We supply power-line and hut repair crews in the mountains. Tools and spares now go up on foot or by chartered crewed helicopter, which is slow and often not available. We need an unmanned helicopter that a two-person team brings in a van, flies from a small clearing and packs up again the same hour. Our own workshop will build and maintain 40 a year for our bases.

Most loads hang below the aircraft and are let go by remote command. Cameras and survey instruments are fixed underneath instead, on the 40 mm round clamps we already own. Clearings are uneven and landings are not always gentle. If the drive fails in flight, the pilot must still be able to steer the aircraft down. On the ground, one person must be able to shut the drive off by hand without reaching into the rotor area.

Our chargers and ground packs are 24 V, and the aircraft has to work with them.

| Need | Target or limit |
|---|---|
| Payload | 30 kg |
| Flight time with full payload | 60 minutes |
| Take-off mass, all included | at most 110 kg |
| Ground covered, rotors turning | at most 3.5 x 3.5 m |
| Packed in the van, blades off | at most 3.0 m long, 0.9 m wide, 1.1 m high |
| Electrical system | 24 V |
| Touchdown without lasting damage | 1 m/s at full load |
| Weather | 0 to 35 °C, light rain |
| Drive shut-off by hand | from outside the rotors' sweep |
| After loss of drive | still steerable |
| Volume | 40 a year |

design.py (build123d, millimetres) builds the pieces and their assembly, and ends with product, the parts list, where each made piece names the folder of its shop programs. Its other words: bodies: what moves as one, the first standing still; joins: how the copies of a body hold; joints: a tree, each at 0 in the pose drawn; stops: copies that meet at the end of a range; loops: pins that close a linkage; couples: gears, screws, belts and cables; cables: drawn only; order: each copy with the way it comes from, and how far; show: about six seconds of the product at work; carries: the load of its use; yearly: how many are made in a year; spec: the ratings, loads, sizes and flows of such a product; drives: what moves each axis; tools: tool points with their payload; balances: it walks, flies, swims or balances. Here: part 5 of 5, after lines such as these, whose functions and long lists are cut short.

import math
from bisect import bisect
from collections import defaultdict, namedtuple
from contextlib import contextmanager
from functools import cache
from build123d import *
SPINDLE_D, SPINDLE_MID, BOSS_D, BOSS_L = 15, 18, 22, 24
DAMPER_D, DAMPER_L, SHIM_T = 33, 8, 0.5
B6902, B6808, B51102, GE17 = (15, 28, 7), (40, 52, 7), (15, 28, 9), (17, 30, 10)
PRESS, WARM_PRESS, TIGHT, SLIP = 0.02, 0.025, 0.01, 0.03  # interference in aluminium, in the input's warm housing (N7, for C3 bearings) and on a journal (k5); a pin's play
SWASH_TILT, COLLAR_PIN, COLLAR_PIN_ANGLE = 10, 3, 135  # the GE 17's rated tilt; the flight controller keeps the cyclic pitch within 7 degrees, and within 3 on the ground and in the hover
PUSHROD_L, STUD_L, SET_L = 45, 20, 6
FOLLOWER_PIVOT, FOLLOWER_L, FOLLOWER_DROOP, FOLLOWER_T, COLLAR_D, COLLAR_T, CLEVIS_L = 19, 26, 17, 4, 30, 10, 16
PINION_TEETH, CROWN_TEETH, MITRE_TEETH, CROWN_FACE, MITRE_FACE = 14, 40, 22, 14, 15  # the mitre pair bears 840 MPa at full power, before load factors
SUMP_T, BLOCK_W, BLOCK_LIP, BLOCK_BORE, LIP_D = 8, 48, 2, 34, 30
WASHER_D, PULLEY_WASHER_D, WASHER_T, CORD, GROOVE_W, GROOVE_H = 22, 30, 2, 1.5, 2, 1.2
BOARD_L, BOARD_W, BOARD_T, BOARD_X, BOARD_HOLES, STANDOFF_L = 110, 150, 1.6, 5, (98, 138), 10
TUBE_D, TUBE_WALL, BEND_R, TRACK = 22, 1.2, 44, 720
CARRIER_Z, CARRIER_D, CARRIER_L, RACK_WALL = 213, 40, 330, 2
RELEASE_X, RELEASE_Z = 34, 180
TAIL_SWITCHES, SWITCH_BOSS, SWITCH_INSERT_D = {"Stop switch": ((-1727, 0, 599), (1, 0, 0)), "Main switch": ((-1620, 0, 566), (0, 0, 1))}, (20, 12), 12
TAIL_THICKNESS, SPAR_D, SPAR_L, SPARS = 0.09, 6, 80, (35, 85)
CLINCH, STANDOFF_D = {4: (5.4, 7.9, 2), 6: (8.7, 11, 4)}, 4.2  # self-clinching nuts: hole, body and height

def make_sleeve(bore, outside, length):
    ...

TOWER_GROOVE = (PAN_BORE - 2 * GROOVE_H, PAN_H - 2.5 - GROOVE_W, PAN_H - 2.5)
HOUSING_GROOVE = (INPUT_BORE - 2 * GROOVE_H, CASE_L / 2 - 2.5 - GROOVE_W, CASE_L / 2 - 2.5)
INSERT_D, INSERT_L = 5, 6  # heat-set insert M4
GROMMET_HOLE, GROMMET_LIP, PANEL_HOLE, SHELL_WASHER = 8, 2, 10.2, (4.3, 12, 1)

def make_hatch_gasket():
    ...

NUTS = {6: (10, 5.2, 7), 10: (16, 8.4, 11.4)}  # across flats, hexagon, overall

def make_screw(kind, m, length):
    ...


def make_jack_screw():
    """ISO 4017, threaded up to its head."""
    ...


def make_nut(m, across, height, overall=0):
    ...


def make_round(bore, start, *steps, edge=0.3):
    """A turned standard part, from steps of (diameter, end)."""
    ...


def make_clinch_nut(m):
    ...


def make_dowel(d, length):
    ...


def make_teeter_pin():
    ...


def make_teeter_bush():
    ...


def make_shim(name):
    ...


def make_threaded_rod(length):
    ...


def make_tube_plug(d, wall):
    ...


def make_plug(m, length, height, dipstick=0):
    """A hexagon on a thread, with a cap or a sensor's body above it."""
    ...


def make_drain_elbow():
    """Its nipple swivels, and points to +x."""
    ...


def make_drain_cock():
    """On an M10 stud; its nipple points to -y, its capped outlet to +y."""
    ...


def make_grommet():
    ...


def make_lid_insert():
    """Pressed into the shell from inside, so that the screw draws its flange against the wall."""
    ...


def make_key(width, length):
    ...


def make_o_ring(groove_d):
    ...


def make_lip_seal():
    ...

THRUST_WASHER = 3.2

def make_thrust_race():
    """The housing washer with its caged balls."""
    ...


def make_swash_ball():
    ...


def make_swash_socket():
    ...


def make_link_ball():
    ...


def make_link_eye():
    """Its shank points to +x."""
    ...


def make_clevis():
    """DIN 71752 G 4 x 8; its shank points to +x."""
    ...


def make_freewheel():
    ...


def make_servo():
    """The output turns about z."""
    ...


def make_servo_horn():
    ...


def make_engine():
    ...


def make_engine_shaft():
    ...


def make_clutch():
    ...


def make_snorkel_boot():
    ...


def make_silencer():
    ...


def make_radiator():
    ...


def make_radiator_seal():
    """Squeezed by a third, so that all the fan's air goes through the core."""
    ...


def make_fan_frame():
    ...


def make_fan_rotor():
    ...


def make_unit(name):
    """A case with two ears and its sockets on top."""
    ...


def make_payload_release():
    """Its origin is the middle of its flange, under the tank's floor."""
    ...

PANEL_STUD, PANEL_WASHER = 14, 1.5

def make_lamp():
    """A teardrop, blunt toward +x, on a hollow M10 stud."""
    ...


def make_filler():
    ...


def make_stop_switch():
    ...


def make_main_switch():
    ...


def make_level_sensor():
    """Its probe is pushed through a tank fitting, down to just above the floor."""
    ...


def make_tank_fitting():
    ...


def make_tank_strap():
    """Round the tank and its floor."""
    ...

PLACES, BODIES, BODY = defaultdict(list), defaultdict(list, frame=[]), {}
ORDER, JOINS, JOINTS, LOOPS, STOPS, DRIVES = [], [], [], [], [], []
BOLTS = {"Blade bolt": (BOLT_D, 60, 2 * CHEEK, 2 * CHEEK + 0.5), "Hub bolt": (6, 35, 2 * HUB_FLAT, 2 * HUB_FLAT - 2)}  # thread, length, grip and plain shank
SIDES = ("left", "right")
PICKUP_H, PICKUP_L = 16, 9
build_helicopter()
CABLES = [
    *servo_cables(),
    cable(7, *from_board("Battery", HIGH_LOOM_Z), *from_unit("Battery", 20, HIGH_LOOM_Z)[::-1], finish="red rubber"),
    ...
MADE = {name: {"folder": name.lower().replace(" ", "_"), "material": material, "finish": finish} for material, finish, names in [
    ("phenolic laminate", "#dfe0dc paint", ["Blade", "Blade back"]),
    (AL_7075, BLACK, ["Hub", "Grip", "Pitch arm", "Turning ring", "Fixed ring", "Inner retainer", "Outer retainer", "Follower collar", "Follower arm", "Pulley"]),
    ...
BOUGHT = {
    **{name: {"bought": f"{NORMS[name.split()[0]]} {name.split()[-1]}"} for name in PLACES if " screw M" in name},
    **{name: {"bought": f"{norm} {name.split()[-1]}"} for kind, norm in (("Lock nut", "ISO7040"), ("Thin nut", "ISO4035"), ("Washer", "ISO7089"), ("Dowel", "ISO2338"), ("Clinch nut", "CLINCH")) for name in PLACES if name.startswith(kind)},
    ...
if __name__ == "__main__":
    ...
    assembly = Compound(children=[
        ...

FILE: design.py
        *[place * make_screw("Cap", 10, 20) for place in PLACES["Cap screw M10x20"]],  # Cap screw M10x20
        *[place * make_tube_plug(CARRIER_D, RACK_WALL) for place in PLACES["Carrier plug"]],  # Carrier plug
        *[place * make_clevis() for place in PLACES["Clevis"]],  # Clevis
        *[place * make_clinch_nut(4) for place in PLACES["Clinch nut M4"]],  # Clinch nut M4
        *[place * make_clinch_nut(6) for place in PLACES["Clinch nut M6"]],  # Clinch nut M6
        *[place * make_clutch() for place in PLACES["Clutch"]],  # Clutch
        *[place * make_dowel(COLLAR_PIN + SLIP, COLLAR_D) for place in PLACES["Collar pin"]],  # Collar pin
        *[place * make_screw("Countersunk", 5, 20) for place in PLACES["Countersunk screw M5x20"]],  # Countersunk screw M5x20
        *[place * make_sleeve(SPINDLE_MID, DAMPER_D + 0.6, DAMPER_L) for place in PLACES["Damper"]],  # Damper
        *[place * make_dowel(4, 10) for place in PLACES["Dowel 4x10"]],  # Dowel 4x10
        *[place * make_dowel(4, 26) for place in PLACES["Dowel 4x26"]],  # Dowel 4x26
        *[place * make_drain_cock() for place in PLACES["Drain cock"]],  # Drain cock
        *[place * make_drain_elbow() for place in PLACES["Drain elbow"]],  # Drain elbow
        *[place * make_plug(8, SUMP_T, 0) for place in PLACES["Drain plug"]],  # Drain plug
        *[place * make_engine() for place in PLACES["Engine"]],  # Engine
        *[place * make_unit("Engine controller") for place in PLACES["Engine controller"]],  # Engine controller
        *[place * make_engine_shaft() for place in PLACES["Engine shaft"]],  # Engine shaft
        *[place * make_fan_frame() for place in PLACES["Fan frame"]],  # Fan frame
        *[place * make_fan_rotor() for place in PLACES["Fan rotor"]],  # Fan rotor
        *[place * make_filler() for place in PLACES["Filler"]],  # Filler
        *[place * make_unit("Flight controller") for place in PLACES["Flight controller"]],  # Flight controller
        *[place * make_threaded_rod(STUD_L) for place in PLACES["Follower stud"]],  # Follower stud
        *[place * make_freewheel() for place in PLACES["Freewheel"]],  # Freewheel
        *[place * make_unit("Fuel pump") for place in PLACES["Fuel pump"]],  # Fuel pump
        *[place * make_grommet() for place in PLACES["Grommet"]],  # Grommet
        *[place * make_hatch_gasket() for place in PLACES["Hatch gasket"]],  # Hatch gasket
        *[place * make_jack_screw() for place in PLACES["Hex screw M5x40"]],  # Hex screw M5x40
        *[place * make_o_ring(HOUSING_GROOVE[0]) for place in PLACES["Housing O-ring"]],  # Housing O-ring
        *[place * make_screw("Cap", *BOLTS["Hub bolt"][:2]) for place in PLACES["Hub bolt"]],  # Hub bolt
        *[place * make_round(4, -INSERT_L, (INSERT_D, 0), edge=0.1) for place in PLACES["Insert M4"]],  # Insert M4
        *[place * make_round(10, -SWITCH_BOSS[1], (SWITCH_INSERT_D + 0.05, 0)) for place in PLACES["Insert M10"]],  # Insert M10
        *[place * make_key(5, 14) for place in PLACES["Key 5x14"]],  # Key 5x14
        *[place * make_key(5, 20) for place in PLACES["Key 5x20"]],  # Key 5x20
        *[place * make_key(6, 22) for place in PLACES["Key 6x22"]],  # Key 6x22
        *[place * make_key(8, 22) for place in PLACES["Key 8x22"]],  # Key 8x22
        *[place * make_lamp() for place in PLACES["Left lamp"]],  # Left lamp
        *[place * make_level_sensor() for place in PLACES["Level sensor"]],  # Level sensor
        *[place * make_lid_insert() for place in PLACES["Lid insert"]],  # Lid insert
        *[place * make_link_ball() for place in PLACES["Link ball"]],  # Link ball
        *[place * make_link_eye() for place in PLACES["Link eye"]],  # Link eye
        *[place * make_lip_seal() for place in PLACES["Lip seal"]],  # Lip seal
        *[place * make_nut(6, *NUTS[6]) for place in PLACES["Lock nut M6"]],  # Lock nut M6
        *[place * make_nut(10, *NUTS[10]) for place in PLACES["Lock nut M10"]],  # Lock nut M10
        *[place * make_main_switch() for place in PLACES["Main switch"]],  # Main switch
        *[place * make_payload_release() for place in PLACES["Payload release"]],  # Payload release
        *[place * make_threaded_rod(PUSHROD_L) for place in PLACES["Pushrod"]],  # Pushrod
        *[place * make_radiator() for place in PLACES["Radiator"]],  # Radiator
        *[place * make_radiator_seal() for place in PLACES["Radiator seal"]],  # Radiator seal
        *[place * make_unit("Radio") for place in PLACES["Radio"]],  # Radio
        *[place * make_lamp() for place in PLACES["Right lamp"]],  # Right lamp
        *[place * make_unit("Satellite receiver") for place in PLACES["Satellite receiver"]],  # Satellite receiver
        *[place * make_sleeve(10, 18, PANEL_WASHER) for place in PLACES["Sealing washer"]],  # Sealing washer
        *[place * make_servo() for place in PLACES["Servo"]],  # Servo
        *[place * make_servo_horn() for place in PLACES["Servo horn"]],  # Servo horn
        *[place * make_screw("Set", 5, 6) for place in PLACES["Set screw M5x6"]],  # Set screw M5x6
        *[place * make_sleeve(*SHELL_WASHER) for place in PLACES["Shell washer"]],  # Shell washer
        *[place * make_shim("Shim") for place in PLACES["Shim"]],  # Shim
        *[place * make_shim("Gear shim") for place in PLACES["Gear shim"]],  # Gear shim
        *[place * make_shim("Seat shim") for place in PLACES["Seat shim"]],  # Seat shim
        *[place * make_silencer() for place in PLACES["Silencer"]],  # Silencer
        *[place * make_tube_plug(TUBE_D, TUBE_WALL) for place in PLACES["Skid plug"]],  # Skid plug
        *[place * make_snorkel_boot() for place in PLACES["Snorkel boot"]],  # Snorkel boot
        *[place * make_dowel(SPAR_D, SPAR_L) for place in PLACES["Spar"]],  # Spar
        *[place * make_plug(8, PICKUP_L, PICKUP_H) for place in PLACES["Speed pickup"]],  # Speed pickup
        *[place * make_sleeve(3, STANDOFF_D, STANDOFF_L) for place in PLACES["Standoff"]],  # Standoff
        *[place * make_stop_switch() for place in PLACES["Stop switch"]],  # Stop switch
        *[place * make_swash_ball() for place in PLACES["Swash ball"]],  # Swash ball
        *[place * make_swash_socket() for place in PLACES["Swash socket"]],  # Swash socket
        *[place * make_tank_fitting() for place in PLACES["Tank fitting"]],  # Tank fitting
        *[place * make_tank_strap() for place in PLACES["Tank strap"]],  # Tank strap
        *[place * make_teeter_bush() for place in PLACES["Teeter bush"]],  # Teeter bush
        *[place * make_teeter_pin() for place in PLACES["Teeter pin"]],  # Teeter pin
        *[place * make_nut(4, 7, 2) for place in PLACES["Thin nut M4"]],  # Thin nut M4
        *[place * make_nut(5, 8, 2.7) for place in PLACES["Thin nut M5"]],  # Thin nut M5
        *[place * make_nut(10, 16, 5) for place in PLACES["Thin nut M10"]],  # Thin nut M10
        *[place * make_thrust_race() for place in PLACES["Thrust race"]],  # Thrust race
        *[place * make_sleeve(B51102[0], B51102[1], THRUST_WASHER) for place in PLACES["Thrust washer"]],  # Thrust washer
        *[place * make_o_ring(TOWER_GROOVE[0]) for place in PLACES["Tower O-ring"]],  # Tower O-ring
        *[place * make_sleeve(10.5, 20, WASHER_T) for place in PLACES["Washer M10"]],  # Washer M10
    ])

REDUCTION = CROWN_TEETH / PINION_TEETH


def servos_to(*angles):
    return {f"{side} servo {k}": angle for side in SIDES for k, angle in enumerate(angles, 1)}


product = {
    "name": "Unmanned intermeshing-rotor helicopter",
    "yearly": 40,
    "pieces": MADE | BOUGHT,
    "bodies": dict(BODIES),
    "joins": JOINS,
    "joints": JOINTS,
    "stops": STOPS,
    "loops": LOOPS,
    "couples": [
        {"follows": "cross shaft", "drive": "left rotor", "ratio": REDUCTION, "between": ["Pinion-1", "Crown wheel-1"]},
        {"follows": "right rotor", "drive": "cross shaft", "ratio": -1 / REDUCTION, "between": ["Crown wheel-2", "Pinion-2"]},
        {"follows": "input shaft", "drive": "cross shaft", "ratio": -1, "between": ["Mitre gear-2", "Mitre gear-1"]},
        {"follows": "engine shaft", "drive": "input shaft", "between": ["Clutch-1", "Pulley-1"], "belt": "Belt-1"},
    ],
    # The engine's 25.5 N m at 6000 rpm (9.1 bar) give both rotors together 128 N m at 1050 rpm, after the losses and the generator: 1.24 times the 103 of a hover at 97 kg.
    # That hover puts 9 kW into the coolant; with 0.21 m3/s through core and duct the radiator sheds 10 kW at 75 K over the air.
    "drives": [{"joint": "left rotor", "by": ["Engine-1", "Engine shaft-1"], "rated": 115, "peak": 128, "speed": 6300}, *DRIVES],
    "tools": [{"on": "Payload release-1", "at": [RELEASE_X, 0, RELEASE_Z + 10], "payload_kg": 30}],
    "carries": [{"on": ["Carrier tube-1"], "newtons": 300}],
    "balances": True,  # it flies; on the ground it stands on its skids
    # 24 V bus on the power board: the engine controller's charge regulator (20 A, fused at 25 A) and the battery (fused at 60 A), a red cable each.
    # The main switch at the tail turns the battery's output on and off, through its protection board.
    # The bus's fused rails:
    #   left servos 10 A, right servos 10 A: three cables each, with 24 V, return and pulse; a servo has its own driver and encoder, 2.5 A at most
    #   engine 5 A, through the stop relay: a cable each to the engine controller (1.7 A, with the throttle pulse) and the fuel pump (0.8 A)
    #   fan 15 A: a cable to the fan (10 A); a second one lets it run only while the ignition is on
    #   accessories 5 A: a cable each to the payload release (1 A, with its trigger) and the two lamps (0.13 A)
    #   avionics 2 A, stepped down to 5 V, 2 A: a cable each to the flight controller and the speed pickup; radio and satellite receiver hang on the flight controller
    # The stop button's cable lies in series with the relay's coil and the flight controller's transistor: either cuts ignition and fuel, and the servos stay alive.
    # The starter draws 50 A from the battery through two 6 mm2 cores, the engine controller and three orange phase cores, which also bring the generator's current back.
    # The engine controller's loom carries ignition, injector, throttle and sensors, and it reads the tank's level sensor.
    # Its CAN cable takes the start command from the flight controller, and reports engine speed, coolant temperature, fuel level and bus voltage. Hoses: fuel yellow, coolant blue.
    "cables": CABLES,
    "order": ORDER,
    "show": [
        {"move": servos_to(-28, -28, -28), "seconds": 0.8},
        {"move": servos_to(28, 28, 28), "seconds": 0.8},
        {"move": servos_to(0, -15, 15), "seconds": 0.7},
        {"move": servos_to(0, 0, 0) | {"left rotor": 180, "fan": 720}, "seconds": 1.4},
        {"move": servos_to(-15, -15, -15) | {"left rotor": 1080, "fan": 3600}, "seconds": 3, "steady": True},
    ],
    "spec": {"grams": 53000, "volts": 24},
}
